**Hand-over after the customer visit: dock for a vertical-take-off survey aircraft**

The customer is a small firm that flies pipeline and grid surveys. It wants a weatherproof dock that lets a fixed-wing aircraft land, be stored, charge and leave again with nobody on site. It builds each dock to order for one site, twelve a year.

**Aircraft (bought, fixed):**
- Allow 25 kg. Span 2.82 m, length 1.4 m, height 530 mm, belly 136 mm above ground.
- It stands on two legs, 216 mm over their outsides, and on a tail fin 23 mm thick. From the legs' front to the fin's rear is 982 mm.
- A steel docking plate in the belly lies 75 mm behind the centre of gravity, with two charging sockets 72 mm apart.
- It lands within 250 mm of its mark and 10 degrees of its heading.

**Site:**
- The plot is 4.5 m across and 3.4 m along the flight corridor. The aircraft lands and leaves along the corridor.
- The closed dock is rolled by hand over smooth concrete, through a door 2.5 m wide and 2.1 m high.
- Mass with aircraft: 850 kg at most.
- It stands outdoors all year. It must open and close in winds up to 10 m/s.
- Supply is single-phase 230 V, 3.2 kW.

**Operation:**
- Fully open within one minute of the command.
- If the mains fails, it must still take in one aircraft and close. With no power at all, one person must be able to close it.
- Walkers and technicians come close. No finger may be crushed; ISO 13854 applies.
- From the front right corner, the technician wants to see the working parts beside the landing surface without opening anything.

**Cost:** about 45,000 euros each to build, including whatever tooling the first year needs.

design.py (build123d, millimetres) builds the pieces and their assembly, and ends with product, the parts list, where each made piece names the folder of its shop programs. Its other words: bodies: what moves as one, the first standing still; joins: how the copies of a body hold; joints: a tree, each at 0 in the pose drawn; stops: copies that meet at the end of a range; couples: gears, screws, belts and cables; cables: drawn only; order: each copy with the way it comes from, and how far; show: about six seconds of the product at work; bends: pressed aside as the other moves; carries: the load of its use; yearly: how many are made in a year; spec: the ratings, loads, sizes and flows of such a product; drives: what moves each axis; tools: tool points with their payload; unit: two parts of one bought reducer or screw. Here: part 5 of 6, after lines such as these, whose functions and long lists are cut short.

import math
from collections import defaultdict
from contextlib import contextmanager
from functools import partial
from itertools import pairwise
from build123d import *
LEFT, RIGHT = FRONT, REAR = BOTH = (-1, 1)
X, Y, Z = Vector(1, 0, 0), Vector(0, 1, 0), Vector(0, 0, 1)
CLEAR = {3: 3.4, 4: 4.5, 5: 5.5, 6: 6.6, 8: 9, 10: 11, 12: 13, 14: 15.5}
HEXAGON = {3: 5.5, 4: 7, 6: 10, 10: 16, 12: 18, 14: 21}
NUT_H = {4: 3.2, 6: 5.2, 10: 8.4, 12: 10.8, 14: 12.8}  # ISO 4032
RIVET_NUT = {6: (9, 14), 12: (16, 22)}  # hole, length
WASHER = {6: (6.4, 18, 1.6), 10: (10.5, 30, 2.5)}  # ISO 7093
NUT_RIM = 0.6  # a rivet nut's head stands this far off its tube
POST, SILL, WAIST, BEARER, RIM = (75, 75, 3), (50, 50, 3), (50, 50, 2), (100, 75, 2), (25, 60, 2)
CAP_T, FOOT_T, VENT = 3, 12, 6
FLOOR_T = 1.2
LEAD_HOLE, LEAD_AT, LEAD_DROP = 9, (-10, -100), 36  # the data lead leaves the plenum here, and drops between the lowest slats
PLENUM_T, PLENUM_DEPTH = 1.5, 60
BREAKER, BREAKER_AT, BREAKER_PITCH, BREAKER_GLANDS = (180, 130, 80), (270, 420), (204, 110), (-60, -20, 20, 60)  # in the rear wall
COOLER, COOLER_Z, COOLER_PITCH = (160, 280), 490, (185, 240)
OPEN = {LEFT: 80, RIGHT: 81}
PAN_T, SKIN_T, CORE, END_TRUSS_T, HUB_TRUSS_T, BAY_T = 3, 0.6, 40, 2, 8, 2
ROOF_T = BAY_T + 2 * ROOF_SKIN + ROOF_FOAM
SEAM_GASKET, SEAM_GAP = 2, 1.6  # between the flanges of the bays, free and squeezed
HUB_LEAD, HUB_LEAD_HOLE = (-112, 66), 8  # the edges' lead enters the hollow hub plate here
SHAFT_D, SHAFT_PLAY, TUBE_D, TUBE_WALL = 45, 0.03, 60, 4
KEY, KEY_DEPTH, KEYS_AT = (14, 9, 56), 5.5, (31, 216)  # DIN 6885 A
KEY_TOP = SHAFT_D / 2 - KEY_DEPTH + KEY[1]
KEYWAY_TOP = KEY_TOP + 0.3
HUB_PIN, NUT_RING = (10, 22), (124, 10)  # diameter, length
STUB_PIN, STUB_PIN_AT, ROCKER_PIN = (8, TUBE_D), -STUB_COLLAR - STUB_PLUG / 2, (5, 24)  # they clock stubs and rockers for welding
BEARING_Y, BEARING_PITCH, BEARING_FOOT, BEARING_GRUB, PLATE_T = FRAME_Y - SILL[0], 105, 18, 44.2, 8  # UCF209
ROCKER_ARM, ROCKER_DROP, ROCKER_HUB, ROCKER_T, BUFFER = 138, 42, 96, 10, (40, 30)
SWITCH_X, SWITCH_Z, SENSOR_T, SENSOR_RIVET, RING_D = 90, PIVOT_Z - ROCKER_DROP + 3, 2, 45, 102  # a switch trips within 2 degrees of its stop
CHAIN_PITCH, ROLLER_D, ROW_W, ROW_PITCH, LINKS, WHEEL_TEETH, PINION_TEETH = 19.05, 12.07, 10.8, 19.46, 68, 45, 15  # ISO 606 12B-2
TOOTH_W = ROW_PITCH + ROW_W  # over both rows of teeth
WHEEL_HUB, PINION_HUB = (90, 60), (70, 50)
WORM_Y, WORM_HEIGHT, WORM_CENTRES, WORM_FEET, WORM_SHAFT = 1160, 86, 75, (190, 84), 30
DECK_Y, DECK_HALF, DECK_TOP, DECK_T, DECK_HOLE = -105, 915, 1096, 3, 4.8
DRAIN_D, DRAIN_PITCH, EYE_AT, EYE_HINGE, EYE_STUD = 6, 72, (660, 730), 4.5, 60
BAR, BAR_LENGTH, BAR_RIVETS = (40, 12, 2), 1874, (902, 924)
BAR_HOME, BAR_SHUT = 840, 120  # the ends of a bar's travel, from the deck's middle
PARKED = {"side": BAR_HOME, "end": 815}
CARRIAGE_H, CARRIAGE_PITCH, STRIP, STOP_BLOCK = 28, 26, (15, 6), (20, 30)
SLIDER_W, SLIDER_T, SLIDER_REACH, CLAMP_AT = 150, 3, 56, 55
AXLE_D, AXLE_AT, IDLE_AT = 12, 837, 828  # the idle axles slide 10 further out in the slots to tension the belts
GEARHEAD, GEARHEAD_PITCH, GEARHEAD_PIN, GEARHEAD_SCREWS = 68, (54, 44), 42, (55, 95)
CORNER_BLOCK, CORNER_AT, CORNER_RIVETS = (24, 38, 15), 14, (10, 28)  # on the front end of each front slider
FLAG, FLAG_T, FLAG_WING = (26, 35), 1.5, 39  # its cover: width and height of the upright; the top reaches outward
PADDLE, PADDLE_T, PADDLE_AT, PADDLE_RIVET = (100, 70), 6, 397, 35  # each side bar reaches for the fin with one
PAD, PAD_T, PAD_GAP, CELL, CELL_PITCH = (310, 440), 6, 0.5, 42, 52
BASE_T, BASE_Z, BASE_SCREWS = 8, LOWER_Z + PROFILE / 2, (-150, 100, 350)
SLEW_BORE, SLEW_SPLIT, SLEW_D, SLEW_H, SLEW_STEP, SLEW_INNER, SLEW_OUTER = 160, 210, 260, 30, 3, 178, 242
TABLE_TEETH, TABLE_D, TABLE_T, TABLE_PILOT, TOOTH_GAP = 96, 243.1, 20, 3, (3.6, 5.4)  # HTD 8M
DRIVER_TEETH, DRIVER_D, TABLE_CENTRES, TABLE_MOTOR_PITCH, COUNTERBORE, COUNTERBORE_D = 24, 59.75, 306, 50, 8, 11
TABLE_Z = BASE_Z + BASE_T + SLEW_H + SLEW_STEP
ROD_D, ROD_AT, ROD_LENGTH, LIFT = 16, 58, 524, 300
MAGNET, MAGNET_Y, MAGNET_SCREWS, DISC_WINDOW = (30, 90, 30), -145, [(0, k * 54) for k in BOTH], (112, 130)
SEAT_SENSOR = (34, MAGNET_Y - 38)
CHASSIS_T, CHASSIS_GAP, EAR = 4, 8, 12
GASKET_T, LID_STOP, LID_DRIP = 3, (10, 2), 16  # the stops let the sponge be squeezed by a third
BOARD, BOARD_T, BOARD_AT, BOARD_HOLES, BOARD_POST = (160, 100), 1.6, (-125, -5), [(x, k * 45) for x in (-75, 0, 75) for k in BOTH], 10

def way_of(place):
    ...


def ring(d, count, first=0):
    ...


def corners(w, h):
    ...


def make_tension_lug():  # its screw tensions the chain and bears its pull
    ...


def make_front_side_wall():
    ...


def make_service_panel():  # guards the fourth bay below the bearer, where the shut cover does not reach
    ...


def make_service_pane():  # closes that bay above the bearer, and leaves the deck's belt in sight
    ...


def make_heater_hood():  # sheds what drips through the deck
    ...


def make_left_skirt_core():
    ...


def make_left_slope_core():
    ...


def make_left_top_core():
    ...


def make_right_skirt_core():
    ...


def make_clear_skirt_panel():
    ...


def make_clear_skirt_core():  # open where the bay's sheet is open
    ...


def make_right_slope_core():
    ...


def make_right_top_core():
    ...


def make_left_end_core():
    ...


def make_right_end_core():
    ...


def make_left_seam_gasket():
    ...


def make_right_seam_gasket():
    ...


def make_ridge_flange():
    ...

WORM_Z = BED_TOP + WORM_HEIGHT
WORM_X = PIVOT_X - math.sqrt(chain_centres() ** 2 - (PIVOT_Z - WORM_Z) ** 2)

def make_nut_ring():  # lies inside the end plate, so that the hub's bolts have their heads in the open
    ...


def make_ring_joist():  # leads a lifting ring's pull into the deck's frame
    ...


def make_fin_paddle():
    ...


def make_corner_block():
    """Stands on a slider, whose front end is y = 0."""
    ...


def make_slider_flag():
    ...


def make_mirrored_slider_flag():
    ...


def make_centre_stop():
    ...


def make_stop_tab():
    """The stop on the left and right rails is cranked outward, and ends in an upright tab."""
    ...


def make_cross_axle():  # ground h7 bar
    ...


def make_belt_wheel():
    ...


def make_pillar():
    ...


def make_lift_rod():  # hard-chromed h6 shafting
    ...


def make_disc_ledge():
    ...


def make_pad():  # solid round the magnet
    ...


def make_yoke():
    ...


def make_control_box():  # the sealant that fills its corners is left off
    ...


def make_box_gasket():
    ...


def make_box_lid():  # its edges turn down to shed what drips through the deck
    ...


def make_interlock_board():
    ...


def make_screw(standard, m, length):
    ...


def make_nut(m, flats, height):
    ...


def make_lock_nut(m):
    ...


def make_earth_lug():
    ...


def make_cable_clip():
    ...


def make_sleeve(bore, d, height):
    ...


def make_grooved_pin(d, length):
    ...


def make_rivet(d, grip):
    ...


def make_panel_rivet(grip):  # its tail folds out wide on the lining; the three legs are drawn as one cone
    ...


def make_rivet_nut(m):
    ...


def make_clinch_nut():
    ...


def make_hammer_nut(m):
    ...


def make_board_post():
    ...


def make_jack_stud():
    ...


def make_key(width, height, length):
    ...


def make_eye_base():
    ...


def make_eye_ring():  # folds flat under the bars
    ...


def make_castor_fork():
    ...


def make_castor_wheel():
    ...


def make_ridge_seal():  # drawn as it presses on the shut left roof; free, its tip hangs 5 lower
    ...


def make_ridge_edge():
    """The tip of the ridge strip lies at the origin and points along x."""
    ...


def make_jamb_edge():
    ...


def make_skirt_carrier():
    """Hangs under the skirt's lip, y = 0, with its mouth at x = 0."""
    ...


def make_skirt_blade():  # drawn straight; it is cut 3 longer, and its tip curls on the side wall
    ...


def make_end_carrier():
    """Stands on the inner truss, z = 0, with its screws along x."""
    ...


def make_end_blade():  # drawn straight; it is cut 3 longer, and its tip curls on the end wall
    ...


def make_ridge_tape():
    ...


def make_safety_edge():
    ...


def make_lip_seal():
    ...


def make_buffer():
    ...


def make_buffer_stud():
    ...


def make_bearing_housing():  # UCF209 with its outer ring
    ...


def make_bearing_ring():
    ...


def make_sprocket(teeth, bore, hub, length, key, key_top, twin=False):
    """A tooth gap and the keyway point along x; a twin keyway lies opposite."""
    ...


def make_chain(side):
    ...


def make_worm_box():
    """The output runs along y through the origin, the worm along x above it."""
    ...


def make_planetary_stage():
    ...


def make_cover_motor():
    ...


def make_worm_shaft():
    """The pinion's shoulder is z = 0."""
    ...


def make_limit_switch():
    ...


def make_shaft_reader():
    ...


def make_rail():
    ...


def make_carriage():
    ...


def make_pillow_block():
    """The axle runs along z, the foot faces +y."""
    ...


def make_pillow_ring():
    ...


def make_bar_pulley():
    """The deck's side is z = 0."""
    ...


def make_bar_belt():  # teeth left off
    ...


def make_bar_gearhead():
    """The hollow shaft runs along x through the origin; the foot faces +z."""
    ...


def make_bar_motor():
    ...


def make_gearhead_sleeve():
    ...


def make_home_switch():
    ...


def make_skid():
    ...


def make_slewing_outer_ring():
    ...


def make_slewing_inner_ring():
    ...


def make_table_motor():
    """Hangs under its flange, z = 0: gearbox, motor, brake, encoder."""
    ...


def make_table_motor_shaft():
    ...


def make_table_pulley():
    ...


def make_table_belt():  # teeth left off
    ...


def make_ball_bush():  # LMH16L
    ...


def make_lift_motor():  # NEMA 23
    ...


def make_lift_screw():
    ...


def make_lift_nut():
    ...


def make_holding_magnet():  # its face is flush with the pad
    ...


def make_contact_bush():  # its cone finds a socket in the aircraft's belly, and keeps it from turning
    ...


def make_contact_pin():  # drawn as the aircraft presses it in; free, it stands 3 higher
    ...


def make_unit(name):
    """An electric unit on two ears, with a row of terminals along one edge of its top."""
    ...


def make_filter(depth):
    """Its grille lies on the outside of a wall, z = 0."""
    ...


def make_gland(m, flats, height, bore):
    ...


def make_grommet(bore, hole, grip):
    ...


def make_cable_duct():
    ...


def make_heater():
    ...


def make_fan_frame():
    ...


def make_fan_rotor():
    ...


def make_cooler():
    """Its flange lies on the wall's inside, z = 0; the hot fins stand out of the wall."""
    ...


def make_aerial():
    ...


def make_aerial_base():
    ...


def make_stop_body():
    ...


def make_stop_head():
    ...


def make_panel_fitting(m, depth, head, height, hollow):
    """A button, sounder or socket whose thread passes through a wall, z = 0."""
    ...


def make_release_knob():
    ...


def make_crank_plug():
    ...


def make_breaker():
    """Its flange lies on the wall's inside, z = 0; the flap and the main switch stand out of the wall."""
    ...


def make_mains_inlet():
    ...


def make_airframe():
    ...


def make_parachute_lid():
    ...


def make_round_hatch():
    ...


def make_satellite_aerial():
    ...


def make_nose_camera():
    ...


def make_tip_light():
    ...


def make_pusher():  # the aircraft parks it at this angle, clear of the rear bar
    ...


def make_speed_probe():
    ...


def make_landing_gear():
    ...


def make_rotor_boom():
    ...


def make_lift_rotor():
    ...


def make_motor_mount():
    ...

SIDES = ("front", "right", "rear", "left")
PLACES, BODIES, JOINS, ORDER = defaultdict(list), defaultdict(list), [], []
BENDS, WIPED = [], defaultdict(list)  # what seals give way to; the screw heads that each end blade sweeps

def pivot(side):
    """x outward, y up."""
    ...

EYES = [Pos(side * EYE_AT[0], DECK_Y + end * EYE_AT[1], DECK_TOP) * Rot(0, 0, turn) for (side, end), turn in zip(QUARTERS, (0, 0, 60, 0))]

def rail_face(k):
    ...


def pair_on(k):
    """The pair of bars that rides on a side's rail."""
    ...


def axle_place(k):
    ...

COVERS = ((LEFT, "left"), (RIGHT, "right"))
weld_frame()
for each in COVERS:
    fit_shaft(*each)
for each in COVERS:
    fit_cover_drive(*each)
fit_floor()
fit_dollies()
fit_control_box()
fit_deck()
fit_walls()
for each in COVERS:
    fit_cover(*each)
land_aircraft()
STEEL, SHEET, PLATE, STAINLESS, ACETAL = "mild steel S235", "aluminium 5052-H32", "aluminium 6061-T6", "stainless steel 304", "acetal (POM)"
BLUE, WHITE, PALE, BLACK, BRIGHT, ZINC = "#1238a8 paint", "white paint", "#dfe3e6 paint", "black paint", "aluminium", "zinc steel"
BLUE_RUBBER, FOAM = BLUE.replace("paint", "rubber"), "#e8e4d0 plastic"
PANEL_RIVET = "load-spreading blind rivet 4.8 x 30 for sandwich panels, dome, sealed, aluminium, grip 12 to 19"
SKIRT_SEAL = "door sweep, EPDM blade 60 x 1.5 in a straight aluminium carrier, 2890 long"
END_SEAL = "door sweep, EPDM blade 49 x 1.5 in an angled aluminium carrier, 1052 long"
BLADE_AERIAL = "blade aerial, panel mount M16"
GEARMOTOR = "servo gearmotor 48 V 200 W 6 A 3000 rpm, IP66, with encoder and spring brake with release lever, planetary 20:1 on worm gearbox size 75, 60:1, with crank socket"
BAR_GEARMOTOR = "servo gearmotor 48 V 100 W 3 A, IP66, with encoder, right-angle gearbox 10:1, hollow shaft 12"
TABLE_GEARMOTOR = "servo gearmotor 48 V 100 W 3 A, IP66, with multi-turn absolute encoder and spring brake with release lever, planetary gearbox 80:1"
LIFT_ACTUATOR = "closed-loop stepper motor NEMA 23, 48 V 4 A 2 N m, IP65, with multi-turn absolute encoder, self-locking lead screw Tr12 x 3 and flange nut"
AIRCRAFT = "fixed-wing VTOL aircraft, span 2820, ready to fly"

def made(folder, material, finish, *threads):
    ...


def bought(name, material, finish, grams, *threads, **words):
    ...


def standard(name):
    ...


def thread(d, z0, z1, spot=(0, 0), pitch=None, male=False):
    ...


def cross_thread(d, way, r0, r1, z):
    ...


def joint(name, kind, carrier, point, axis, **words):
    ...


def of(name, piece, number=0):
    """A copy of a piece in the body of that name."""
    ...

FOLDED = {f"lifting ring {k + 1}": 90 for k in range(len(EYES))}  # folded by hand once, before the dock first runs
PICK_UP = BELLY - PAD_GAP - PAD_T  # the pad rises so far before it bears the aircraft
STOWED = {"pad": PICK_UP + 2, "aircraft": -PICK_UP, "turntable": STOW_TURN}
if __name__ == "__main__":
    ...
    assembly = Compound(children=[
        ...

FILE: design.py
        *[place * part for part in [make_belt_wheel()] for place in PLACES["Belt wheel"]],  # Belt wheel
        *[place * part for part in [make_pillar()] for place in PLACES["Pillar"]],  # Pillar
        *[place * part for part in [make_yoke()] for place in PLACES["Yoke"]],  # Yoke
        *[place * part for part in [make_centre_stop()] for place in PLACES["Centre stop"]],  # Centre stop
        *[place * part for part in [make_cross_axle()] for place in PLACES["Cross axle"]],  # Cross axle
        *[place * part for part in [make_lift_rod()] for place in PLACES["Lift rod"]],  # Lift rod
        *[place * part for part in [make_pad()] for place in PLACES["Pad"]],  # Pad
        *[place * part for part in [make_control_box()] for place in PLACES["Control box"]],  # Control box
        *[place * part for part in [make_box_lid()] for place in PLACES["Box lid"]],  # Box lid
        *[place * part for part in [make_box_gasket()] for place in PLACES["Box gasket"]],  # Box gasket
        *[place * part for part in [make_interlock_board()] for place in PLACES["Interlock board"]],  # Interlock board
        *[place * part for part in [make_tension_lug()] for place in PLACES["Tension lug"]],  # Tension lug
        *[place * part for part in [make_front_side_wall()] for place in PLACES["Front side wall"]],  # Front side wall
        *[place * part for part in [make_service_panel()] for place in PLACES["Service panel"]],  # Service panel
        *[place * part for part in [make_heater_hood()] for place in PLACES["Heater hood"]],  # Heater hood
        *[place * part for part in [make_nut_ring()] for place in PLACES["Nut ring"]],  # Nut ring
        *[place * part for part in [make_ring_joist()] for place in PLACES["Ring joist"]],  # Ring joist
        *[place * part for part in [make_fin_paddle()] for place in PLACES["Fin paddle"]],  # Fin paddle
        *[place * part for part in [make_slider_flag()] for place in PLACES["Slider flag"]],  # Slider flag
        *[place * part for part in [make_mirrored_slider_flag()] for place in PLACES["Mirrored slider flag"]],  # Mirrored slider flag
        *[place * part for part in [make_corner_block()] for place in PLACES["Corner block"]],  # Corner block
        *[place * part for part in [make_stop_tab()] for place in PLACES["Stop tab"]],  # Stop tab
        *[place * part for part in [make_ridge_flange()] for place in PLACES["Ridge flange"]],  # Ridge flange
        *[place * part for part in [make_left_skirt_core()] for place in PLACES["Left skirt core"]],  # Left skirt core
        *[place * part for part in [make_left_slope_core()] for place in PLACES["Left slope core"]],  # Left slope core
        *[place * part for part in [make_left_top_core()] for place in PLACES["Left top core"]],  # Left top core
        *[place * part for part in [make_left_end_core()] for place in PLACES["Left end core"]],  # Left end core
        *[place * part for part in [make_right_skirt_core()] for place in PLACES["Right skirt core"]],  # Right skirt core
        *[place * part for part in [make_right_slope_core()] for place in PLACES["Right slope core"]],  # Right slope core
        *[place * part for part in [make_right_top_core()] for place in PLACES["Right top core"]],  # Right top core
        *[place * part for part in [make_right_end_core()] for place in PLACES["Right end core"]],  # Right end core
        *[place * part for part in [make_left_seam_gasket()] for place in PLACES["Left seam gasket"]],  # Left seam gasket
        *[place * part for part in [make_right_seam_gasket()] for place in PLACES["Right seam gasket"]],  # Right seam gasket
        *[place * part for part in [make_service_pane()] for place in PLACES["Service pane"]],  # Service pane
        *[place * part for part in [make_clear_skirt_panel()] for place in PLACES["Clear skirt panel"]],  # Clear skirt panel
        *[place * part for part in [make_clear_skirt_core()] for place in PLACES["Clear skirt core"]],  # Clear skirt core
        *[place * part for part in [make_disc_ledge()] for place in PLACES["Disc ledge"]],  # Disc ledge
        *[place * part for part in [make_screw("ISO7380", 6, 10)] for place in PLACES["Button screw M6x10"]],  # Button screw M6x10
        *[place * part for part in [make_screw("ISO7380", 6, 12)] for place in PLACES["Button screw M6x12"]],  # Button screw M6x12
        *[place * part for part in [make_screw("ISO7380", 6, 16)] for place in PLACES["Button screw M6x16"]],  # Button screw M6x16
        *[place * part for part in [make_screw("ISO7380", 6, 20)] for place in PLACES["Button screw M6x20"]],  # Button screw M6x20
        *[place * part for part in [make_screw("ISO7380", 8, 20)] for place in PLACES["Button screw M8x20"]],  # Button screw M8x20
        *[place * part for part in [make_screw("ISO4762", 3, 6)] for place in PLACES["Cap screw M3x6"]],  # Cap screw M3x6
        *[place * part for part in [make_screw("ISO4762", 4, 6)] for place in PLACES["Cap screw M4x6"]],  # Cap screw M4x6
        *[place * part for part in [make_screw("ISO4762", 4, 8)] for place in PLACES["Cap screw M4x8"]],  # Cap screw M4x8
        *[place * part for part in [make_screw("ISO4762", 4, 10)] for place in PLACES["Cap screw M4x10"]],  # Cap screw M4x10
        *[place * part for part in [make_screw("ISO4762", 4, 16)] for place in PLACES["Cap screw M4x16"]],  # Cap screw M4x16
        *[place * part for part in [make_screw("ISO4762", 4, 20)] for place in PLACES["Cap screw M4x20"]],  # Cap screw M4x20
        *[place * part for part in [make_screw("ISO4762", 4, 25)] for place in PLACES["Cap screw M4x25"]],  # Cap screw M4x25
        *[place * part for part in [make_screw("ISO4762", 4, 35)] for place in PLACES["Cap screw M4x35"]],  # Cap screw M4x35
        *[place * part for part in [make_screw("ISO4762", 4, 40)] for place in PLACES["Cap screw M4x40"]],  # Cap screw M4x40
        *[place * part for part in [make_screw("ISO4762", 6, 16)] for place in PLACES["Cap screw M6x16"]],  # Cap screw M6x16
        *[place * part for part in [make_screw("ISO4762", 6, 25)] for place in PLACES["Cap screw M6x25"]],  # Cap screw M6x25
        *[place * part for part in [make_screw("ISO4762", 6, 30)] for place in PLACES["Cap screw M6x30"]],  # Cap screw M6x30
        *[place * part for part in [make_screw("ISO4762", 8, 25)] for place in PLACES["Cap screw M8x25"]],  # Cap screw M8x25
        *[place * part for part in [make_screw("ISO10642", 4, 12)] for place in PLACES["Countersunk screw M4x12"]],  # Countersunk screw M4x12
        *[place * part for part in [make_screw("ISO10642", 4, 20)] for place in PLACES["Countersunk screw M4x20"]],  # Countersunk screw M4x20
        *[place * part for part in [make_screw("ISO10642", 6, 16)] for place in PLACES["Countersunk screw M6x16"]],  # Countersunk screw M6x16
        *[place * part for part in [make_screw("ISO10642", 8, 20)] for place in PLACES["Countersunk screw M8x20"]],  # Countersunk screw M8x20
        *[place * part for part in [make_screw("ISO4026", 4, 5)] for place in PLACES["Set screw M4x5"]],  # Set screw M4x5
        *[place * part for part in [make_screw("ISO4026", 8, 10)] for place in PLACES["Set screw M8x10"]],  # Set screw M8x10
        *[place * part for part in [make_screw("ISO4026", 8, 16)] for place in PLACES["Set screw M8x16"]],  # Set screw M8x16
        *[place * part for part in [make_screw("ISO4017", 10, 35)] for place in PLACES["Bolt M10x35"]],  # Bolt M10x35
        *[place * part for part in [make_screw("ISO4017", 10, 45)] for place in PLACES["Bolt M10x45"]],  # Bolt M10x45
        *[place * part for part in [make_screw("ISO4017", 14, 45)] for place in PLACES["Bolt M14x45"]],  # Bolt M14x45
        *[place * part for part in [make_lock_nut(4)] for place in PLACES["Lock nut M4"]],  # Lock nut M4
        *[place * part for part in [make_lock_nut(6)] for place in PLACES["Lock nut M6"]],  # Lock nut M6
        *[place * part for part in [make_lock_nut(10)] for place in PLACES["Lock nut M10"]],  # Lock nut M10
        *[place * part for part in [make_lock_nut(14)] for place in PLACES["Lock nut M14"]],  # Lock nut M14
        *[place * part for part in [make_nut(10, HEXAGON[10], NUT_H[10])] for place in PLACES["Nut M10"]],  # Nut M10
        *[place * part for part in [make_nut(12, HEXAGON[12], NUT_H[12])] for place in PLACES["Nut M12"]],  # Nut M12
        *[place * part for part in [make_nut(12, 18, 6)] for place in PLACES["Switch nut"]],  # Switch nut
        *[place * part for part in [make_nut(16, 24, 8)] for place in PLACES["Thin nut M16"]],  # Thin nut M16
        *[place * part for part in [make_clinch_nut()] for place in PLACES["Clinch nut"]],  # Clinch nut
        *[place * part for part in [make_sleeve(*WASHER[6])] for place in PLACES["Washer M6"]],  # Washer M6
        *[place * part for part in [make_sleeve(*WASHER[10])] for place in PLACES["Washer M10"]],  # Washer M10
        *[place * part for part in [make_jack_stud()] for place in PLACES["Jack stud"]],  # Jack stud
        *[place * part for part in [make_screw("TAPPING", 4.2, 16)] for place in PLACES["Louvre screw"]],  # Louvre screw
        *[place * part for part in [make_panel_rivet(ROOF_T)] for place in PLACES["Panel rivet"]],  # Panel rivet
        *[place * part for part in [make_panel_rivet(ROOF_T + BAY_T)] for place in PLACES["Ridge rivet"]],  # Ridge rivet
        *[place * part for part in [make_rivet(4.8, FLAG_T + CORNER_BLOCK[2] + SLIDER_T)] for place in PLACES["Corner rivet"]],  # Corner rivet
        *[place * part for part in [make_rivet(4.8, FLOOR_T + SILL[2])] for place in PLACES["Medium rivet"]],  # Medium rivet
        *[place * part for part in [make_rivet(4.8, 5)] for place in PLACES["Long rivet"]],  # Long rivet
        *[place * part for part in [make_rivet(6.4, 2 * BAY_T + SEAM_GAP)] for place in PLACES["Seam rivet"]],  # Seam rivet
        *[place * part for part in [make_rivet(6.4, BAY_T + SEAM_GAP + END_TRUSS_T + SKIN_T)] for place in PLACES["End rivet"]],  # End rivet
        *[place * part for part in [make_rivet(6.4, SLIDER_T + BAR[2])] for place in PLACES["Bar rivet"]],  # Bar rivet
        *[place * part for part in [make_rivet(4.8, PADDLE_T + BAR[2])] for place in PLACES["Paddle rivet"]],  # Paddle rivet
        *[place * part for part in [make_rivet_nut(6)] for place in PLACES["Rivet nut M6"]],  # Rivet nut M6
        *[place * part for part in [make_rivet_nut(12)] for place in PLACES["Rivet nut M12"]],  # Rivet nut M12
        *[place * part for part in [make_hammer_nut(4)] for place in PLACES["Hammer nut M4"]],  # Hammer nut M4
        *[place * part for part in [make_hammer_nut(6)] for place in PLACES["Hammer nut M6"]],  # Hammer nut M6
        *[place * part for part in [make_nut(6, HEXAGON[6], CORE)] for place in PLACES["Standoff"]],  # Standoff
        *[place * part for part in [make_board_post()] for place in PLACES["Board post"]],  # Board post
        *[place * part for part in [make_sleeve(CLEAR[6], 14, CHASSIS_GAP)] for place in PLACES["Spacer"]],  # Spacer
        *[place * part for part in [make_key(*KEY)] for place in PLACES["Shaft key"]],  # Shaft key
        *[place * part for part in [make_key(8, 7, 50)] for place in PLACES["Pinion key"]],  # Pinion key
        *[place * part for part in [make_sleeve(2.4, 4, 20)] for place in PLACES["Spring pin"]],  # Spring pin
        *[place * part for part in [make_sleeve(6, *HUB_PIN)] for place in PLACES["Hub pin"]],  # Hub pin

        *[place * part for part in [make_grooved_pin(*STUB_PIN)] for place in PLACES["Stub pin"]],  # Stub pin
        *[place * part for part in [make_grooved_pin(*ROCKER_PIN)] for place in PLACES["Rocker pin"]],  # Rocker pin
        *[place * part for part in [make_eye_base()] for place in PLACES["Eye base"]],  # Eye base
        *[place * part for part in [make_eye_ring()] for place in PLACES["Eye ring"]],  # Eye ring
        *[place * part for part in [make_castor_fork()] for place in PLACES["Castor fork"]],  # Castor fork
        *[place * part for part in [make_castor_wheel()] for place in PLACES["Castor wheel"]],  # Castor wheel
        *[place * part for part in [make_ridge_seal()] for place in PLACES["Ridge seal"]],  # Ridge seal
        *[place * part for part in [make_lip_seal()] for place in PLACES["Lip seal"]],  # Lip seal
        *[place * part for part in [make_buffer()] for place in PLACES["Buffer"]],  # Buffer
        *[place * part for part in [make_buffer_stud()] for place in PLACES["Buffer stud"]],  # Buffer stud
        *[place * part for part in [make_bearing_housing()] for place in PLACES["Bearing housing"]],  # Bearing housing
        *[place * part for part in [make_bearing_ring()] for place in PLACES["Bearing ring"]],  # Bearing ring
        *[place * part for part in [make_sprocket(WHEEL_TEETH, SHAFT_D, *WHEEL_HUB, KEY[0], KEYWAY_TOP, twin=True)] for place in PLACES["Chain wheel"]],  # Chain wheel
        *[place * part for part in [make_sprocket(PINION_TEETH, WORM_SHAFT, *PINION_HUB, 8, WORM_SHAFT / 2 + 3.3)] for place in PLACES["Pinion"]],  # Pinion
        *[place * part for part in [make_chain(LEFT)] for place in PLACES["Left chain"]],  # Left chain
        *[place * part for part in [make_chain(RIGHT)] for place in PLACES["Right chain"]],  # Right chain
        *[place * part for part in [make_worm_box()] for place in PLACES["Worm box"]],  # Worm box
        *[place * part for part in [make_planetary_stage()] for place in PLACES["Planetary stage"]],  # Planetary stage
        *[place * part for part in [make_cover_motor()] for place in PLACES["Cover motor"]],  # Cover motor
        *[place * part for part in [make_worm_shaft()] for place in PLACES["Worm shaft"]],  # Worm shaft
        *[place * part for part in [make_limit_switch()] for place in PLACES["Limit switch"]],  # Limit switch
        *[place * part for part in [make_shaft_reader()] for place in PLACES["Shaft reader"]],  # Shaft reader
        *[place * part for part in [make_sleeve(TUBE_D + 0.3, RING_D, 10)] for place in PLACES["Magnet ring"]],  # Magnet ring
        *[place * part for part in [make_rail()] for place in PLACES["Rail"]],  # Rail
        *[place * part for part in [make_carriage()] for place in PLACES["Carriage"]],  # Carriage
        *[place * part for part in [make_pillow_block()] for place in PLACES["Pillow block"]],  # Pillow block
        *[place * part for part in [make_pillow_ring()] for place in PLACES["Pillow ring"]],  # Pillow ring
        *[place * part for part in [make_bar_pulley()] for place in PLACES["Bar pulley"]],  # Bar pulley
        *[place * part for part in [make_bar_belt()] for place in PLACES["Bar belt"]],  # Bar belt
        *[place * part for part in [make_bar_gearhead()] for place in PLACES["Bar gearhead"]],  # Bar gearhead
        *[place * part for part in [make_bar_motor()] for place in PLACES["Bar motor"]],  # Bar motor
        *[place * part for part in [make_gearhead_sleeve()] for place in PLACES["Gearhead sleeve"]],  # Gearhead sleeve
        *[place * part for part in [make_home_switch()] for place in PLACES["Home switch"]],  # Home switch
        *[place * part for part in [make_skid()] for place in PLACES["Skid"]],  # Skid
        *[place * part for part in [make_slewing_outer_ring()] for place in PLACES["Slewing outer ring"]],  # Slewing outer ring
        *[place * part for part in [make_slewing_inner_ring()] for place in PLACES["Slewing inner ring"]],  # Slewing inner ring
        *[place * part for part in [make_table_motor()] for place in PLACES["Table motor"]],  # Table motor
        *[place * part for part in [make_table_motor_shaft()] for place in PLACES["Table motor shaft"]],  # Table motor shaft
        *[place * part for part in [make_table_pulley()] for place in PLACES["Table pulley"]],  # Table pulley
        *[place * part for part in [make_table_belt()] for place in PLACES["Table belt"]],  # Table belt
        *[place * part for part in [make_ball_bush()] for place in PLACES["Ball bush"]],  # Ball bush
        *[place * part for part in [make_lift_motor()] for place in PLACES["Lift motor"]],  # Lift motor
        *[place * part for part in [make_lift_screw()] for place in PLACES["Lift screw"]],  # Lift screw
        *[place * part for part in [make_lift_nut()] for place in PLACES["Lift nut"]],  # Lift nut
        *[place * part for part in [make_contact_bush()] for place in PLACES["Contact bush"]],  # Contact bush
        *[place * part for part in [make_contact_pin()] for place in PLACES["Contact pin"]],  # Contact pin
        *[place * part for part in [make_breaker()] for place in PLACES["Breaker"]],  # Breaker
        *[place * part for part in [make_unit("Mains terminals")] for place in PLACES["Mains terminals"]],  # Mains terminals
        *[place * part for part in [make_unit("Edge relay")] for place in PLACES["Edge relay"]],  # Edge relay
        *[place * part for part in [make_unit("Power supply")] for place in PLACES["Power supply"]],  # Power supply
        *[place * part for part in [make_unit("Backup module")] for place in PLACES["Backup module"]],  # Backup module
        *[place * part for part in [make_unit("Fuse block")] for place in PLACES["Fuse block"]],  # Fuse block
        *[place * part for part in [make_unit("Battery")] for place in PLACES["Battery"]],  # Battery
        *[place * part for part in [make_unit("Charger")] for place in PLACES["Charger"]],  # Charger
        *[place * part for part in [make_unit("Computer")] for place in PLACES["Computer"]],  # Computer
        *[place * part for part in [make_unit("Converter")] for place in PLACES["Converter"]],  # Converter
        *[place * part for part in [make_unit("Safety relay")] for place in PLACES["Safety relay"]],  # Safety relay
        *[place * part for part in [make_unit("Contactor")] for place in PLACES["Contactor"]],  # Contactor
        *[place * part for part in [make_unit("Cover driver")] for place in PLACES["Cover driver"]],  # Cover driver
        *[place * part for part in [make_unit("Servo driver")] for place in PLACES["Servo driver"]],  # Servo driver
        *[place * part for part in [make_unit("Stepper driver")] for place in PLACES["Stepper driver"]],  # Stepper driver
        *[place * part for part in [make_gland(20, 24, 26, 11)] for place in PLACES["Gland"]],  # Gland
        *[place * part for part in [make_nut(20, 26, 6)] for place in PLACES["Gland nut"]],  # Gland nut
        *[place * part for part in [make_grommet(6, LEAD_HOLE, PLENUM_T)] for place in PLACES["Grommet"]],  # Grommet
        *[place * part for part in [make_grommet(3.5, HUB_LEAD_HOLE, HUB_TRUSS_T + SKIN_T)] for place in PLACES["Hub grommet"]],  # Hub grommet
        *[place * part for part in [make_cable_duct()] for place in PLACES["Cable duct"]],  # Cable duct
        *[place * part for part in [make_heater()] for place in PLACES["Heater"]],  # Heater
        *[place * part for part in [make_fan_frame()] for place in PLACES["Fan frame"]],  # Fan frame
        *[place * part for part in [make_fan_rotor()] for place in PLACES["Fan rotor"]],  # Fan rotor
        *[place * part for part in [make_cooler()] for place in PLACES["Cooler"]],  # Cooler
        *[place * part for part in [make_aerial()] for place in PLACES["Aerial"]],  # Aerial
        *[place * part for part in [make_aerial_base()] for place in PLACES["Aerial base"]],  # Aerial base
        *[place * part for part in [make_stop_body()] for place in PLACES["Stop body"]],  # Stop body
        *[place * part for part in [make_stop_head()] for place in PLACES["Stop head"]],  # Stop head
        *[place * part for part in [make_nut(22, 27, 5)] for place in PLACES["Stop nut"]],  # Stop nut
        *[place * part for part in [make_mains_inlet()] for place in PLACES["Mains inlet"]],  # Mains inlet
        *[place * part for part in [make_panel_fitting(22, 30, 29.5, 12, 1)] for place in PLACES["Reset button"]],  # Reset button
        *[place * part for part in [make_panel_fitting(22, 30, 40, 24, 4)] for place in PLACES["Sounder"]],  # Sounder
        *[place * part for part in [make_panel_fitting(16, 20, 20, 16, 10)] for place in PLACES["Antenna socket"]],  # Antenna socket
        *[place * part for part in [make_panel_fitting(16, 20, 20, 12, 8)] for place in PLACES["Weather socket"]],  # Weather socket
        *[place * part for part in [make_release_knob()] for place in PLACES["Release knob"]],  # Release knob
        *[place * part for part in [make_crank_plug()] for place in PLACES["Crank plug"]],  # Crank plug
        *[place * part for part in [make_airframe()] for place in PLACES["Airframe"]],  # Airframe
        *[place * part for part in [make_landing_gear()] for place in PLACES["Landing gear"]],  # Landing gear
        *[place * part for part in [make_parachute_lid()] for place in PLACES["Parachute lid"]],  # Parachute lid
        *[place * part for part in [make_round_hatch()] for place in PLACES["Round hatch"]],  # Round hatch
        *[place * part for part in [make_satellite_aerial()] for place in PLACES["Satellite aerial"]],  # Satellite aerial
        *[place * part for part in [make_nose_camera()] for place in PLACES["Nose camera"]],  # Nose camera
        *[place * part for part in [make_tip_light()] for place in PLACES["Tip light"]],  # Tip light
        *[place * part for part in [make_pusher()] for place in PLACES["Pusher"]],  # Pusher
        *[place * part for part in [make_speed_probe()] for place in PLACES["Speed probe"]],  # Speed probe
        *[place * part for part in [make_rotor_boom()] for place in PLACES["Rotor boom"]],  # Rotor boom
        *[place * part for part in [make_motor_mount()] for place in PLACES["Motor mount"]],  # Motor mount
        *[place * part for part in [make_lift_rotor()] for place in PLACES["Lift rotor"]],  # Lift rotor
        *[place * part for part in [make_holding_magnet()] for place in PLACES["Holding magnet"]],  # Holding magnet
        *[place * part for part in [make_safety_edge()] for place in PLACES["Safety edge"]],  # Safety edge
        *[place * part for part in [make_jamb_edge()] for place in PLACES["Jamb edge"]],  # Jamb edge
        *[place * part for part in [make_ridge_edge()] for place in PLACES["Ridge edge"]],  # Ridge edge
        *[place * part for part in [make_skirt_carrier()] for place in PLACES["Skirt carrier"]],  # Skirt carrier
        *[place * part for part in [make_skirt_blade()] for place in PLACES["Skirt blade"]],  # Skirt blade
        *[place * part for part in [make_end_carrier()] for place in PLACES["End carrier"]],  # End carrier
        *[place * part for part in [make_end_blade()] for place in PLACES["End blade"]],  # End blade
        *[place * part for part in [make_ridge_tape()] for place in PLACES["Ridge tape"]],  # Ridge tape
        *[place * part for part in [make_filter(45)] for place in PLACES["Filter fan"]],  # Filter fan
        *[place * part for part in [make_filter(12)] for place in PLACES["Exit filter"]],  # Exit filter
        *[place * part for part in [make_earth_lug()] for place in PLACES["Earth lug"]],  # Earth lug
        *[place * part for part in [make_cable_clip()] for place in PLACES["Cable clip"]],  # Cable clip
        *[place * part for part in [make_sleeve(CLEAR[6], *LID_STOP)] for place in PLACES["Lid stop"]],  # Lid stop
        *[place * part for part in [make_gland(12, 15, 20, 5)] for place in PLACES["Small gland"]],  # Small gland
        *[place * part for part in [make_nut(12, 17, 5)] for place in PLACES["Small gland nut"]],  # Small gland nut
    ])

product = {
    "name": "Clamshell dock for a fixed-wing VTOL aircraft",
    "yearly": 12,
    "pieces": {
        "Corner post": made("corner_post", STEEL, BLUE),
        "Post cap": made("post_cap", STEEL, BLUE),
        "Foot plate": made("foot_plate", STEEL, BLUE, thread(12, 0, FOOT_T)),
        "End sill": made("end_sill", STEEL, BLUE),
        "End waist": made("end_waist", STEEL, BLUE),
        "End rim": made("end_rim", STEEL, BLUE),
        "Side sill": made("side_sill", STEEL, BLUE),
        "Deck bearer": made("deck_bearer", STEEL, BLUE),
        "Side rim": made("side_rim", STEEL, BLUE),
        "Lower strut": made("lower_strut", STEEL, BLUE),
        "Upper strut": made("upper_strut", STEEL, BLUE),
        "Wall tab": made("wall_tab", STEEL, BLUE),
        "Floor beam": made("floor_beam", STEEL, BLUE),
        "Bearing plate": made("bearing_plate", STEEL, BLUE),
        "Drive bed": made("drive_bed", "structural steel S355", BLUE),
        "Dolly plate": made("dolly_plate", STEEL, ZINC),
        "Floor": made("floor", SHEET, BLACK),
        "Front wall": made("front_wall", SHEET, WHITE),
        "Rear wall": made("rear_wall", SHEET, WHITE),
        "Side wall": made("side_wall", SHEET, WHITE),
        "Louvre": made("louvre", "PA12", BLUE),
        "Plenum": made("plenum", SHEET, BLACK),
        "Seal holder": made("seal_holder", PLATE, BRIGHT),
        "Hub pan": made("hub_pan", SHEET, BLUE),
        "Mirrored hub pan": made("mirrored_hub_pan", SHEET, BLUE),
        "Left front pan": made("left_front_pan", SHEET, BLUE),
        "Left rear pan": made("left_rear_pan", SHEET, BLUE),
        "Right front pan": made("right_front_pan", SHEET, BLUE),
        "Right rear pan": made("right_rear_pan", SHEET, BLUE),
        "Hub truss": made("hub_truss", PLATE, BLUE),
        "Left inner truss": made("left_inner_truss", SHEET, BLUE),
        "Right inner truss": made("right_inner_truss", SHEET, BLUE),
        "Left roof bay": made("left_roof_bay", SHEET, BLUE),
        "Right roof bay": made("right_roof_bay", SHEET, BLUE),
        "Front ridge strip": made("front_ridge_strip", SHEET, BLUE),
        "Rear ridge strip": made("rear_ridge_strip", SHEET, BLUE),
        "Hub skin": made("hub_skin", SHEET, WHITE),
        "Left end skin": made("left_end_skin", SHEET, WHITE),
        "Right end skin": made("right_end_skin", SHEET, WHITE),
        "Left skirt panel": made("left_skirt_panel", SHEET, WHITE),
        "Left slope panel": made("left_slope_panel", SHEET, WHITE),
        "Left top panel": made("left_top_panel", SHEET, WHITE),
        "Right skirt panel": made("right_skirt_panel", SHEET, WHITE),
        "Right slope panel": made("right_slope_panel", SHEET, WHITE),
        "Right top panel": made("right_top_panel", SHEET, WHITE),
        "Torque tube": made("torque_tube", "structural steel S355", BLACK),
        "Stub shaft": made("stub_shaft", "structural steel S355", BLACK),
        "Rocker": made("rocker", "structural steel S355", BLACK),
        "Hub": made("hub", "steel C45", ZINC),
        "Left chain guard": made("left_chain_guard", SHEET, BLACK),
        "Right chain guard": made("right_chain_guard", SHEET, BLACK),
        "Sensor plate": made("sensor_plate", STAINLESS, "stainless steel"),
        "Deck beam": made("deck_beam", "aluminium 6063-T6", BRIGHT),
        "Deck post": made("deck_post", "aluminium 6063-T6", BRIGHT),
        "Deck mullion": made("deck_mullion", "aluminium 6063-T6", BRIGHT),
        "Disc trimmer": made("disc_trimmer", "aluminium 6063-T6", BRIGHT),
        "Seam joist": made("seam_joist", "aluminium 6063-T6", BRIGHT),
        "Deck sheet": made("deck_sheet", SHEET, PALE),
        "Infill panel": made("infill_panel", SHEET, PALE),
        "Mirrored infill panel": made("mirrored_infill_panel", SHEET, PALE),
        "Disc": made("disc", SHEET, PALE),
        "Deck bracket": made("deck_bracket", SHEET, BRIGHT),
        "Side slider": made("side_slider", SHEET, BRIGHT),
        "End slider": made("end_slider", SHEET, BRIGHT),
        "Clamp cap": made("clamp_cap", SHEET, BRIGHT),
        "Gearhead plate": made("gearhead_plate", SHEET, BRIGHT),
        "Chassis plate": made("chassis_plate", SHEET, BRIGHT),
        "Centring bar": made("centring_bar", "aluminium 6063-T6", BRIGHT),
        "Nut strip": made("nut_strip", PLATE, BRIGHT),
        "Belt clamp": made("belt_clamp", PLATE, BRIGHT),
        "Block packer": made("block_packer", PLATE, BRIGHT),
        "Turntable base": made("turntable_base", PLATE, BRIGHT),
        "Belt wheel": made("belt_wheel", PLATE, BRIGHT),
        "Pillar": made("pillar", PLATE, BRIGHT),
        "Yoke": made("yoke", PLATE, BRIGHT),
        "Centre stop": made("centre_stop", ACETAL, "white plastic"),
        "Cross axle": made("cross_axle", STAINLESS, "stainless steel"),
        "Lift rod": made("lift_rod", "hardened shaft steel", "steel"),
        "Pad": made("pad", PLATE, BLACK, thread(12, PAD_T, 0, SEAT_SENSOR, pitch=1)),
        "Control box": made("control_box", SHEET, "dark grey paint"),
        "Box lid": made("box_lid", SHEET, "dark grey paint"),
        "Box gasket": made("box_gasket", "foam", "black rubber"),
        "Interlock board": made("interlock_board", "FR4", "green plastic"),
        "Tension lug": made("tension_lug", STEEL, BLUE),
        "Front side wall": made("front_side_wall", SHEET, WHITE),
        "Service panel": made("service_panel", SHEET, BLACK),
        "Heater hood": made("heater_hood", SHEET, BRIGHT),
        "Nut ring": made("nut_ring", "structural steel S355", ZINC),
        "Ring joist": made("ring_joist", "aluminium 6063-T6", BRIGHT),
        "Fin paddle": made("fin_paddle", ACETAL, "white plastic"),
        "Slider flag": made("slider_flag", SHEET, BRIGHT),
        "Disc ledge": made("disc_ledge", "aluminium 6063-T6", BRIGHT),
        "Mirrored slider flag": made("mirrored_slider_flag", SHEET, BRIGHT),
        "Corner block": made("corner_block", ACETAL, "white plastic"),
        "Stop tab": made("stop_tab", ACETAL, "white plastic"),
        "Ridge flange": made("ridge_flange", SHEET, BLUE),
        "Left skirt core": made("left_skirt_core", "foam", FOAM),
        "Left slope core": made("left_slope_core", "foam", FOAM),
        "Left top core": made("left_top_core", "foam", FOAM),
        "Left end core": made("left_end_core", "foam", FOAM),
        "Right skirt core": made("right_skirt_core", "foam", FOAM),
        "Right slope core": made("right_slope_core", "foam", FOAM),
        "Right top core": made("right_top_core", "foam", FOAM),
        "Right end core": made("right_end_core", "foam", FOAM),
        "Left seam gasket": made("left_seam_gasket", "rubber EPDM", "black rubber"),
        "Right seam gasket": made("right_seam_gasket", "rubber EPDM", "black rubber"),
        "Service pane": made("service_pane", "PC", "clear"),
        "Clear skirt panel": made("clear_skirt_panel", "PC", "clear"),
        "Clear skirt core": made("clear_skirt_core", "foam", FOAM),
        "Button screw M6x10": standard("ISO7380 M6x10"),
        "Button screw M6x12": standard("ISO7380 M6x12"),
        "Button screw M6x16": standard("ISO7380 M6x16"),
        "Button screw M6x20": standard("ISO7380 M6x20"),
        "Button screw M8x20": standard("ISO7380 M8x20"),
        "Cap screw M3x6": standard("ISO4762 M3x6"),
        "Cap screw M4x6": standard("ISO4762 M4x6"),
        "Cap screw M4x8": standard("ISO4762 M4x8"),
        "Cap screw M4x10": standard("ISO4762 M4x10"),
        "Cap screw M4x16": standard("ISO4762 M4x16"),
        "Cap screw M4x20": standard("ISO4762 M4x20"),
        "Cap screw M4x25": standard("ISO4762 M4x25"),
        "Cap screw M4x35": standard("ISO4762 M4x35"),
        "Cap screw M4x40": standard("ISO4762 M4x40"),
        "Cap screw M6x16": standard("ISO4762 M6x16"),
        "Cap screw M6x25": standard("ISO4762 M6x25"),
        "Cap screw M6x30": standard("ISO4762 M6x30"),
        "Cap screw M8x25": standard("ISO4762 M8x25"),
        "Countersunk screw M4x12": standard("ISO10642 M4x12"),
        "Countersunk screw M4x20": standard("ISO10642 M4x20"),
        "Countersunk screw M6x16": standard("ISO10642 M6x16"),
        "Countersunk screw M8x20": standard("ISO10642 M8x20"),
        "Set screw M4x5": standard("ISO4026 M4x5"),
        "Set screw M8x10": standard("ISO4026 M8x10"),
        "Set screw M8x16": standard("ISO4026 M8x16"),
        "Bolt M10x35": standard("ISO4017 M10x35"),
        "Bolt M10x45": standard("ISO4017 M10x45"),
        "Bolt M14x45": standard("ISO4017 M14x45"),
        "Lock nut M4": standard("ISO10511 M4"),
        "Lock nut M6": standard("ISO7040 M6"),
        "Lock nut M10": standard("ISO7040 M10"),
        "Lock nut M14": standard("ISO7040 M14"),
        "Nut M10": standard("ISO4032 M10"),
        "Nut M12": standard("ISO4032 M12"),
        "Switch nut": standard("ISO4035 M12x1"),
        "Thin nut M16": standard("ISO4035 M16x1.5"),
        "Clinch nut": standard("CLINCH M6"),
        "Washer M6": bought("large washer ISO 7093, 6.4 x 18 x 1.6", "stainless steel", "stainless steel", 2.8),
        "Washer M10": bought("large washer ISO 7093, 10.5 x 30 x 2.5", "stainless steel", "stainless steel", 12),
        "Jack stud": standard("ROD M12x180"),
        "Louvre screw": standard("TAPPING 4.2x16"),
        "Panel rivet": bought(PANEL_RIVET, "aluminium", BLUE, 2, set=True),
        "Ridge rivet": bought(PANEL_RIVET, "aluminium", BLUE, 2, set=True),
        "Corner rivet": bought("blind rivet 4.8 x 25, dome, aluminium, grip 16 to 20", "aluminium", BRIGHT, 1.8, set=True),
        "Medium rivet": bought("blind rivet 4.8 x 10, dome, sealed, aluminium, grip 4 to 6", "aluminium", BRIGHT, 1.1, set=True),
        "Long rivet": bought("blind rivet 4.8 x 10, dome, sealed, aluminium, grip 4 to 6", "aluminium", BLUE, 1.1, set=True),
        "Seam rivet": bought("blind rivet 6.4 x 12, dome, sealed, aluminium, grip 3 to 6", "aluminium", BRIGHT, 2.4, set=True),
        "End rivet": bought("blind rivet 6.4 x 16, dome, sealed, aluminium, grip 6 to 10", "aluminium", BRIGHT, 2.7, set=True),
        "Bar rivet": bought("hole-filling structural blind rivet 6.4 x 12, dome, stainless steel, grip 3 to 6, 10 kN in shear", "stainless steel", "stainless steel", 6, set=True),
        "Paddle rivet": bought("blind rivet 4.8 x 14, dome, sealed, aluminium, grip 7 to 9.5", "aluminium", BRIGHT, 1.3, set=True),
        "Rivet nut M6": bought("steel rivet nut M6 x 14, thin head", "steel", ZINC, 3.4, thread(6, NUT_RIM, -RIVET_NUT[6][1])),
        "Rivet nut M12": bought("steel rivet nut M12 x 22, thin head", "steel", ZINC, 15, thread(12, NUT_RIM, -RIVET_NUT[12][1])),
        "Hammer nut M4": bought("hammer nut M4 for 8 mm slot", "steel", ZINC, 4, thread(4, 1.5, -4.8)),
        "Hammer nut M6": bought("hammer nut M6 for 8 mm slot", "steel", ZINC, 4, thread(6, 1.5, -4.8)),
        "Standoff": bought("hexagon standoff M6 x 40, female-female, 10 across flats, aluminium", "aluminium", BRIGHT, 7, thread(6, 0, CORE / 2), thread(6, CORE, CORE / 2)),
        "Board post": bought("hexagon standoff M3 x 10, male-female, brass", "brass", "brass", 2.2, thread(3, 0, -6, male=True), thread(3, BOARD_POST, BOARD_POST - 7)),
        "Spacer": bought("aluminium spacer 6.6 x 14 x 8", "aluminium", BRIGHT, 2.6),
        "Shaft key": bought("parallel key DIN6885 A 14 x 9 x 56, steel C45", "steel", "steel", 52),
        "Pinion key": bought("parallel key DIN6885 A 8 x 7 x 50, steel C45", "steel", "steel", 21),
        "Spring pin": bought("slotted spring pin ISO 8752 4 x 20", "spring steel", "blackened steel", 1.2),
        "Hub pin": bought("slotted spring pin ISO 8752 10 x 22", "spring steel", ZINC, 8),
        "Stub pin": bought("grooved pin ISO 8740 8 x 60", "steel", "steel", 23),
        "Rocker pin": bought("grooved pin ISO 8740 5 x 24", "steel", "steel", 3.6),
        "Eye base": bought("folding lifting ring on stud M10, with friction hinge", "steel", ZINC, 55, thread(10, 0, -EYE_STUD, male=True)),
        "Eye ring": bought("folding lifting ring on stud M10, with friction hinge", "steel", ZINC, 28),
        "Castor fork": bought("swivel castor, wheel 50, polyurethane on nylon, stem M10 x 25, with brake, 100 kg", "steel", ZINC, 170, thread(10, 0, 25, male=True)),
        "Castor wheel": bought("swivel castor, wheel 50, polyurethane on nylon, stem M10 x 25, with brake, 100 kg", "PA6", "black plastic", 50),
        "Ridge seal": bought("self-adhesive EPDM leaf seal 52 x 1.2, 2910 long", "rubber EPDM", BLUE_RUBBER, 280, flexible=True),
        "Lip seal": bought("rotary shaft seal 45 x 62 x 8, type A, nbr", "rubber NBR", "black rubber", 25),
        "Buffer": bought("rubber buffer 40 x 30 on stud M12 x 80", "rubber", "black rubber", 45),
        "Buffer stud": bought("rubber buffer 40 x 30 on stud M12 x 80", "steel", ZINC, 100, thread(12, -BUFFER[1] - 3, -BUFFER[1] - 83, male=True)),
        "Bearing housing": bought("four-bolt flange ball bearing UCF209, sealed, self-aligning", "cast iron", "dark green paint", 1894),
        "Bearing ring": bought("four-bolt flange ball bearing UCF209, sealed, self-aligning", "steel", "steel", 306, cross_thread(8, X, SHAFT_D / 2, 28.4, BEARING_GRUB)),
        "Chain wheel": bought("sprocket 12B-2, 45 teeth, bore 45 with two keyways", "steel", "blackened steel", 14000, cross_thread(8, X, KEY_TOP, WHEEL_HUB[0] / 2, (WHEEL_HUB[1] + TOOTH_W) / 2)),
        "Pinion": bought("sprocket 12B-2, 15 teeth, bore 30 with keyway", "steel", "blackened steel", 1650, cross_thread(8, X, WORM_SHAFT / 2 + 3, PINION_HUB[0] / 2, (PINION_HUB[1] + TOOTH_W) / 2)),
        "Left chain": bought("roller chain 12B-2, duplex, zinc-flake coated, 68 pitches", "steel", "grey steel", 3000),
        "Right chain": bought("roller chain 12B-2, duplex, zinc-flake coated, 68 pitches", "steel", "grey steel", 3000),
        "Worm box": bought(GEARMOTOR, "aluminium", "grey paint", 7500),
        "Planetary stage": bought(GEARMOTOR, "steel", "steel", 2300),
        "Cover motor": bought(GEARMOTOR, "aluminium", BLACK, 1500),
        "Worm shaft": bought(GEARMOTOR, "steel", "steel", 1500),
        "Limit switch": bought("inductive proximity switch M12, 24 V, range 4 mm", "brass", "nickel", 25, thread(12, -18, 28, pitch=1, male=True)),
        "Shaft reader": bought("absolute magnetic reading head 24 V", "PA6", "black plastic", 30),
        "Magnet ring": bought("magnetic encoder ring 60.3 x 102 x 10", "aluminium", "black plastic", 150),
        "Rail": bought("profile rail size 15, 1750 long, corrosion-protected, with two sealed carriages", "steel", "steel", 2500),
        "Carriage": bought("profile rail size 15, 1750 long, corrosion-protected, with two sealed carriages", "steel", "steel", 180, *(thread(4, CARRIAGE_H, CARRIAGE_H - 6, spot) for spot in corners(CARRIAGE_PITCH, CARRIAGE_PITCH))),
        "Pillow block": bought("pillow block bearing KP001, shaft 12", "zinc", ZINC, 55),
        "Pillow ring": bought("pillow block bearing KP001, shaft 12", "steel", "steel", 25, cross_thread(4, -Y, AXLE_D / 2, 10, -12)),
        "Bar pulley": bought("timing pulley HTD 5M, 18 teeth, bore 12", "aluminium", BRIGHT, 22),
        "Bar belt": bought("timing belt HTD 5M, 9 wide, endless, 3420 long", "rubber", "white rubber", 110, flexible=True),
        "Bar gearhead": bought(BAR_GEARMOTOR, "aluminium", BRIGHT, 950, *(thread(4, GEARHEAD / 2, GEARHEAD / 2 - 10, spot) for spot in corners(*GEARHEAD_PITCH))),
        "Bar motor": bought(BAR_GEARMOTOR, "aluminium", BLACK, 550),
        "Gearhead sleeve": bought(BAR_GEARMOTOR, "steel", "steel", 130),
        "Home switch": bought("inductive block switch 24 V, range 8 mm on all metals", "PA6", "white plastic", 45),
        "Skid": bought("self-adhesive nylon slide pad 56 x 20 x 6", "PA6", "black plastic", 6),
        "Slewing outer ring": bought("slewing ring bearing 160 x 260 x 33, sealed", "steel", "steel", 4100),
        "Slewing inner ring": bought("slewing ring bearing 160 x 260 x 33, sealed", "steel", "steel", 3300, *(thread(6, SLEW_H + SLEW_STEP, SLEW_H + SLEW_STEP - 16, spot) for spot in ring(SLEW_INNER, 6, 30))),
        "Table motor": bought(TABLE_GEARMOTOR, "aluminium", BLACK, 1900, *(thread(6, 0, -12, spot) for spot in corners(TABLE_MOTOR_PITCH, TABLE_MOTOR_PITCH))),
        "Table motor shaft": bought(TABLE_GEARMOTOR, "steel", "steel", 95),
        "Table pulley": bought("timing pulley HTD 8M, 24 teeth, bore 14", "aluminium", BRIGHT, 190, cross_thread(8, X, 7, 22, -8)),
        "Table belt": bought("timing belt HTD 8M, 15 wide, endless, 1120 long", "rubber", "black rubber", 90, flexible=True),
        "Ball bush": bought("flanged linear ball bush LMH16L", "steel", "steel", 190),
        "Lift motor": bought(LIFT_ACTUATOR, "steel", BLACK, 1200),
        "Lift screw": bought(LIFT_ACTUATOR, "steel", "steel", 330),
        "Lift nut": bought(LIFT_ACTUATOR, "bronze", "brass", 115),
        "Contact bush": bought("sprung charging contact 30 A in insulating bush M16 with cone head", "PA6", "black plastic", 7, thread(16, PAD_T - 2, -22, pitch=1.5, male=True)),
        "Contact pin": bought("sprung charging contact 30 A in insulating bush M16 with cone head", "copper", "gold", 18),
        "Breaker": bought("switch box IP65 with flap: lockable main switch with auxiliary contact, surge protector, residual-current breakers 230 V 30 mA of 16 A and 6 A", "PC", "grey plastic", 1100,
                          *(thread(6, 0, -12, spot) for spot in corners(*BREAKER_PITCH))),
        "Mains terminals": bought("terminal block 230 V 32 A for live, neutral and earth", "PA6", "grey plastic", 90),
        "Edge relay": bought("safety-edge relay 24 V, self-resetting, with one output for closing and one for opening", "PA6", "yellow plastic", 180),
        "Power supply": bought("enclosed power supply 230 V to 48 V 32 A 1500 W", "aluminium", BRIGHT, 3000),
        "Backup module": bought("DC UPS module 48 V 40 A with 4 A battery charger, deep-discharge cut-off and remote battery disconnect", "aluminium", BRIGHT, 450),
        "Fuse block": bought("DC fuse block with self-resetting electronic fuses of 32, 25, 6 and 6 A, the 25 A and one 6 A with their own feeds", "PA6", "grey plastic", 220),
        "Battery": bought("LiFePO4 battery 48 V 12 Ah with protection board, fuse and thermistor", "PA6", "black plastic", 6500),
        "Charger": bought("aircraft battery charger 230 V to 50 V 20 A, with battery sensing and RS-485", "aluminium", BRIGHT, 1700),
        "Computer": bought("fanless computer 24 V with cellular router and RTK receiver", "aluminium", BLACK, 1300),
        "Converter": bought("DC converter 48 V to 24 V 6 A", "aluminium", BRIGHT, 600),
        "Safety relay": bought("two-channel safety relay 24 V with monitored reset and feedback loop", "PA6", "yellow plastic", 200),
        "Contactor": bought("DC contactor, 2 poles 63 A, coil 24 V, with precharge resistors and mirror contact", "PA6", "grey plastic", 350),
        "Cover driver": bought("servo driver 48 V 6 A, 8 A peak, with brake output and safe-direction inputs", "aluminium", BLACK, 500),
        "Servo driver": bought("servo driver 48 V 2.3 A, 3 A peak, with brake output", "aluminium", BLACK, 280),
        "Stepper driver": bought("closed-loop stepper driver 48 V 5 A", "aluminium", BLACK, 280),
        "Gland": bought("cable gland M20 x 1.5, with a sealing insert to suit its cables", "PA6", "grey plastic", 11, thread(20, 0, -10, pitch=1.5, male=True)),
        "Gland nut": bought("lock nut M20 x 1.5", "PA6", "grey plastic", 2, thread(20, 0, 6, pitch=1.5)),
        "Grommet": bought("rubber grommet, bore 6, hole 9, grip 1.5", "rubber", "black rubber", 0.4),
        "Hub grommet": bought("rubber grommet, bore 3.5, hole 8, grip 8.5", "rubber", "black rubber", 0.7),
        "Cable duct": bought("cable duct 60 x 40, perforated", "PVC", "grey plastic", 800),
        "Heater": bought("sealed heater 230 V 400 W, IP66, with thermostat and thermal fuse", "aluminium", BRIGHT, 1500),
        "Fan frame": bought("fan 140 x 25, 24 V 4 W, with finger guard", "PA6", "black plastic", 116),
        "Fan rotor": bought("fan 140 x 25, 24 V 4 W, with finger guard", "PA6", "black plastic", 80),
        "Cooler": bought("thermoelectric cabinet cooler 48 V 200 W with thermostat", "aluminium", BRIGHT, 6500, *(thread(6, 0, -12, spot) for spot in corners(*COOLER_PITCH))),
        "Aerial": bought(BLADE_AERIAL, "PA6", "black plastic", 70),
        "Aerial base": bought(BLADE_AERIAL, "brass", "nickel", 40, thread(16, 0, -12, pitch=1.5, male=True)),
        "Stop body": bought("emergency stop mushroom button 22 mm, 2 NC, IP67", "PA6", "yellow plastic", 35, thread(22, 0, -14, pitch=1, male=True)),
        "Stop head": bought("emergency stop mushroom button 22 mm, 2 NC, IP67", "PA6", "red plastic", 18),
        "Stop nut": bought("lock nut M22 x 1", "PA6", "black plastic", 1.5, thread(22, 0, 5, pitch=1)),
        "Mains inlet": bought("sealed panel plug 230 V 16 A, 3 poles, M20", "PA6", "black plastic", 40, thread(20, 0, -20, pitch=1.5, male=True)),
        "Reset button": bought("push button 22 mm, 1 NO, IP67", "PA6", "blue plastic", 25, thread(22, 0, -30, pitch=1, male=True)),
        "Sounder": bought("flashing sounder 22 mm, 24 V 1 W, 95 dB, IP67", "PC", "orange plastic", 40, thread(22, 0, -30, pitch=1, male=True)),
        "Antenna socket": bought("sealed coaxial panel socket M16, for the RTK antenna on the site's mast", "brass", "nickel", 40, thread(16, 0, -20, pitch=1.5, male=True)),
        "Weather socket": bought("sealed panel socket M16, 8 poles, for the wind and rain sensors and the camera on the site's mast", "brass", "nickel", 35, thread(16, 0, -20, pitch=1.5, male=True)),
        "Release knob": bought("twist-lock pull knob M16 with pull cable", "PA6", "red plastic", 25, thread(16, 0, -20, pitch=1.5, male=True)),
        "Crank plug": bought("blind rubber grommet, hole 20, grip 2", "rubber EPDM", "white rubber", 2),
        "Airframe": bought(AIRCRAFT, "carbon fibre composite", WHITE, 12000, prop=True),
        "Landing gear": bought(AIRCRAFT, "carbon fibre composite", "black plastic", 190, prop=True),
        "Parachute lid": bought(AIRCRAFT, "carbon fibre composite", "black plastic", 120, prop=True),
        "Round hatch": bought(AIRCRAFT, "carbon fibre composite", "black plastic", 50, prop=True),
        "Satellite aerial": bought(AIRCRAFT, "carbon fibre composite", "black plastic", 40, prop=True),
        "Nose camera": bought(AIRCRAFT, "carbon fibre composite", "black plastic", 30, prop=True),
        "Tip light": bought(AIRCRAFT, "PC", "black plastic", 5, prop=True),
        "Pusher": bought(AIRCRAFT, "carbon fibre composite", "black plastic", 170, prop=True),
        "Speed probe": bought(AIRCRAFT, "carbon fibre composite", "black plastic", 10, prop=True),
        "Rotor boom": bought(AIRCRAFT, "carbon fibre composite", "black plastic", 220, prop=True),
        "Motor mount": bought(AIRCRAFT, "carbon fibre composite", BRIGHT, 110, prop=True),
        "Lift rotor": bought(AIRCRAFT, "carbon fibre composite", "black plastic", 400, prop=True),
        "Holding magnet": bought("electro-permanent holding bar 90 x 30 x 30, 800 N, holds without current, releases at 24 V 10 W, sealed", "steel", "blackened steel", 620, *(thread(4, 0, -6, spot) for spot in MAGNET_SCREWS)),
        "Safety edge": bought("self-adhesive safety edge 20 x 20, EPDM, 2860 long", "rubber EPDM", "black rubber", 600),
        "Jamb edge": bought("self-adhesive flat safety edge 40 x 10 with sealing fin, EPDM, 734 long, trips at 25 N, 5 overtravel", "rubber EPDM", BLUE_RUBBER, 190),
        "Ridge edge": bought("push-on safety edge, bulb 24, for 2 mm sheet, EPDM, 3004 long, trips at 25 N, 14 overtravel", "rubber EPDM", BLUE_RUBBER, 720),
        "Skirt carrier": bought(SKIRT_SEAL, "aluminium", BLUE, 480),
        "Skirt blade": bought(SKIRT_SEAL, "rubber EPDM", BLUE_RUBBER, 320, flexible=True),
        "End carrier": bought(END_SEAL, "aluminium", BLUE, 180),
        "End blade": bought(END_SEAL, "rubber EPDM", BLUE_RUBBER, 100, flexible=True),
        "Ridge tape": bought("foil-faced butyl flashing tape 36 x 0.8, bright", "rubber", BRIGHT, 4),
        "Filter fan": bought("filter fan 24 V 4 W, 25 m3/h, cut-out 92, IP54", "PA6", "grey plastic", 230),
        "Exit filter": bought("exit filter, cut-out 92, IP54", "PA6", "grey plastic", 60),
        "Earth lug": bought("tinned crimp lug M6, 4 mm2", "copper", "nickel", 2),
        "Cable clip": bought("nylon cable clip for 8 mm, M4", "PA6", "black plastic", 1),
        "Lid stop": bought("aluminium spacer 6.6 x 10 x 2", "aluminium", BRIGHT, 0.25),
        "Small gland": bought("cable gland M12 x 1.5", "PA6", "grey plastic", 4, thread(12, 0, -10, pitch=1.5, male=True)),
        "Small gland nut": bought("lock nut M12 x 1.5", "PA6", "grey plastic", 0.8, thread(12, 0, 5, pitch=1.5)),
    },
    "bodies": dict(BODIES),
    "joins": JOINS,
    "bends": BENDS,

    "joints": [
        *(joint(f"{name} cover", "hinge", "frame", pivot(side).position, Y * -side, range=[0, OPEN[side]], after=STOWED) for side, name in COVERS),
        *(joint(f"{name} pinion", "hinge", "frame", (side * WORM_X, WORM_Y, WORM_Z), Y * -side) for side, name in COVERS),
        *(joint(f"{name} bar", "slide", "frame", rail_face(k + 1).position, -way_of(rail_face(k)), range=[PARKED[pair_on(k + 1)] - end for end in (BAR_HOME, BAR_SHUT)], after=FOLDED)
          for k, name in enumerate(SIDES)),
        *(joint(f"{name} axle", "hinge", "frame", axle_place(k).position, -Y if k % 2 else X) for k, name in enumerate(SIDES)),
        joint("turntable", "hinge", "frame", (0, DECK_Y, TABLE_Z), Z, range=[-120, 120]),
        joint("table pulley", "hinge", "frame", (TABLE_CENTRES, DECK_Y, BASE_Z), Z),
        joint("pad", "slide", "turntable", (0, DECK_Y, TABLE_Z), Z, range=[0, LIFT]),
        joint("lift screw", "hinge", "turntable", (0, DECK_Y, TABLE_Z + TABLE_T), Z),
        # The aircraft stands free on the deck, where the bars push it, until the pad's magnet takes it
        joint("aircraft", "slide", "pad", (0, DECK_Y, DECK_TOP), Z, range=[-PICK_UP, 300], after={"pad": PICK_UP}, loose=True),
        *(joint(name, "hinge", "frame", eye.position + Z * EYE_HINGE, eye.x_axis.direction, range=[-90, 90], holds_by=[of(name, "Eye ring").replace("ring", "base"), of(name, "Eye ring")])
          for name, eye in zip(FOLDED, EYES)),
    ],
    "stops": [{"joint": f"{name} cover", "at": angle, "between": [of(f"{name} cover", "Rocker"), f"Buffer-{4 * k + first}"]}
              for k, (side, name) in enumerate(COVERS) for angle, first in ((0, 1), (OPEN[side], 3))],
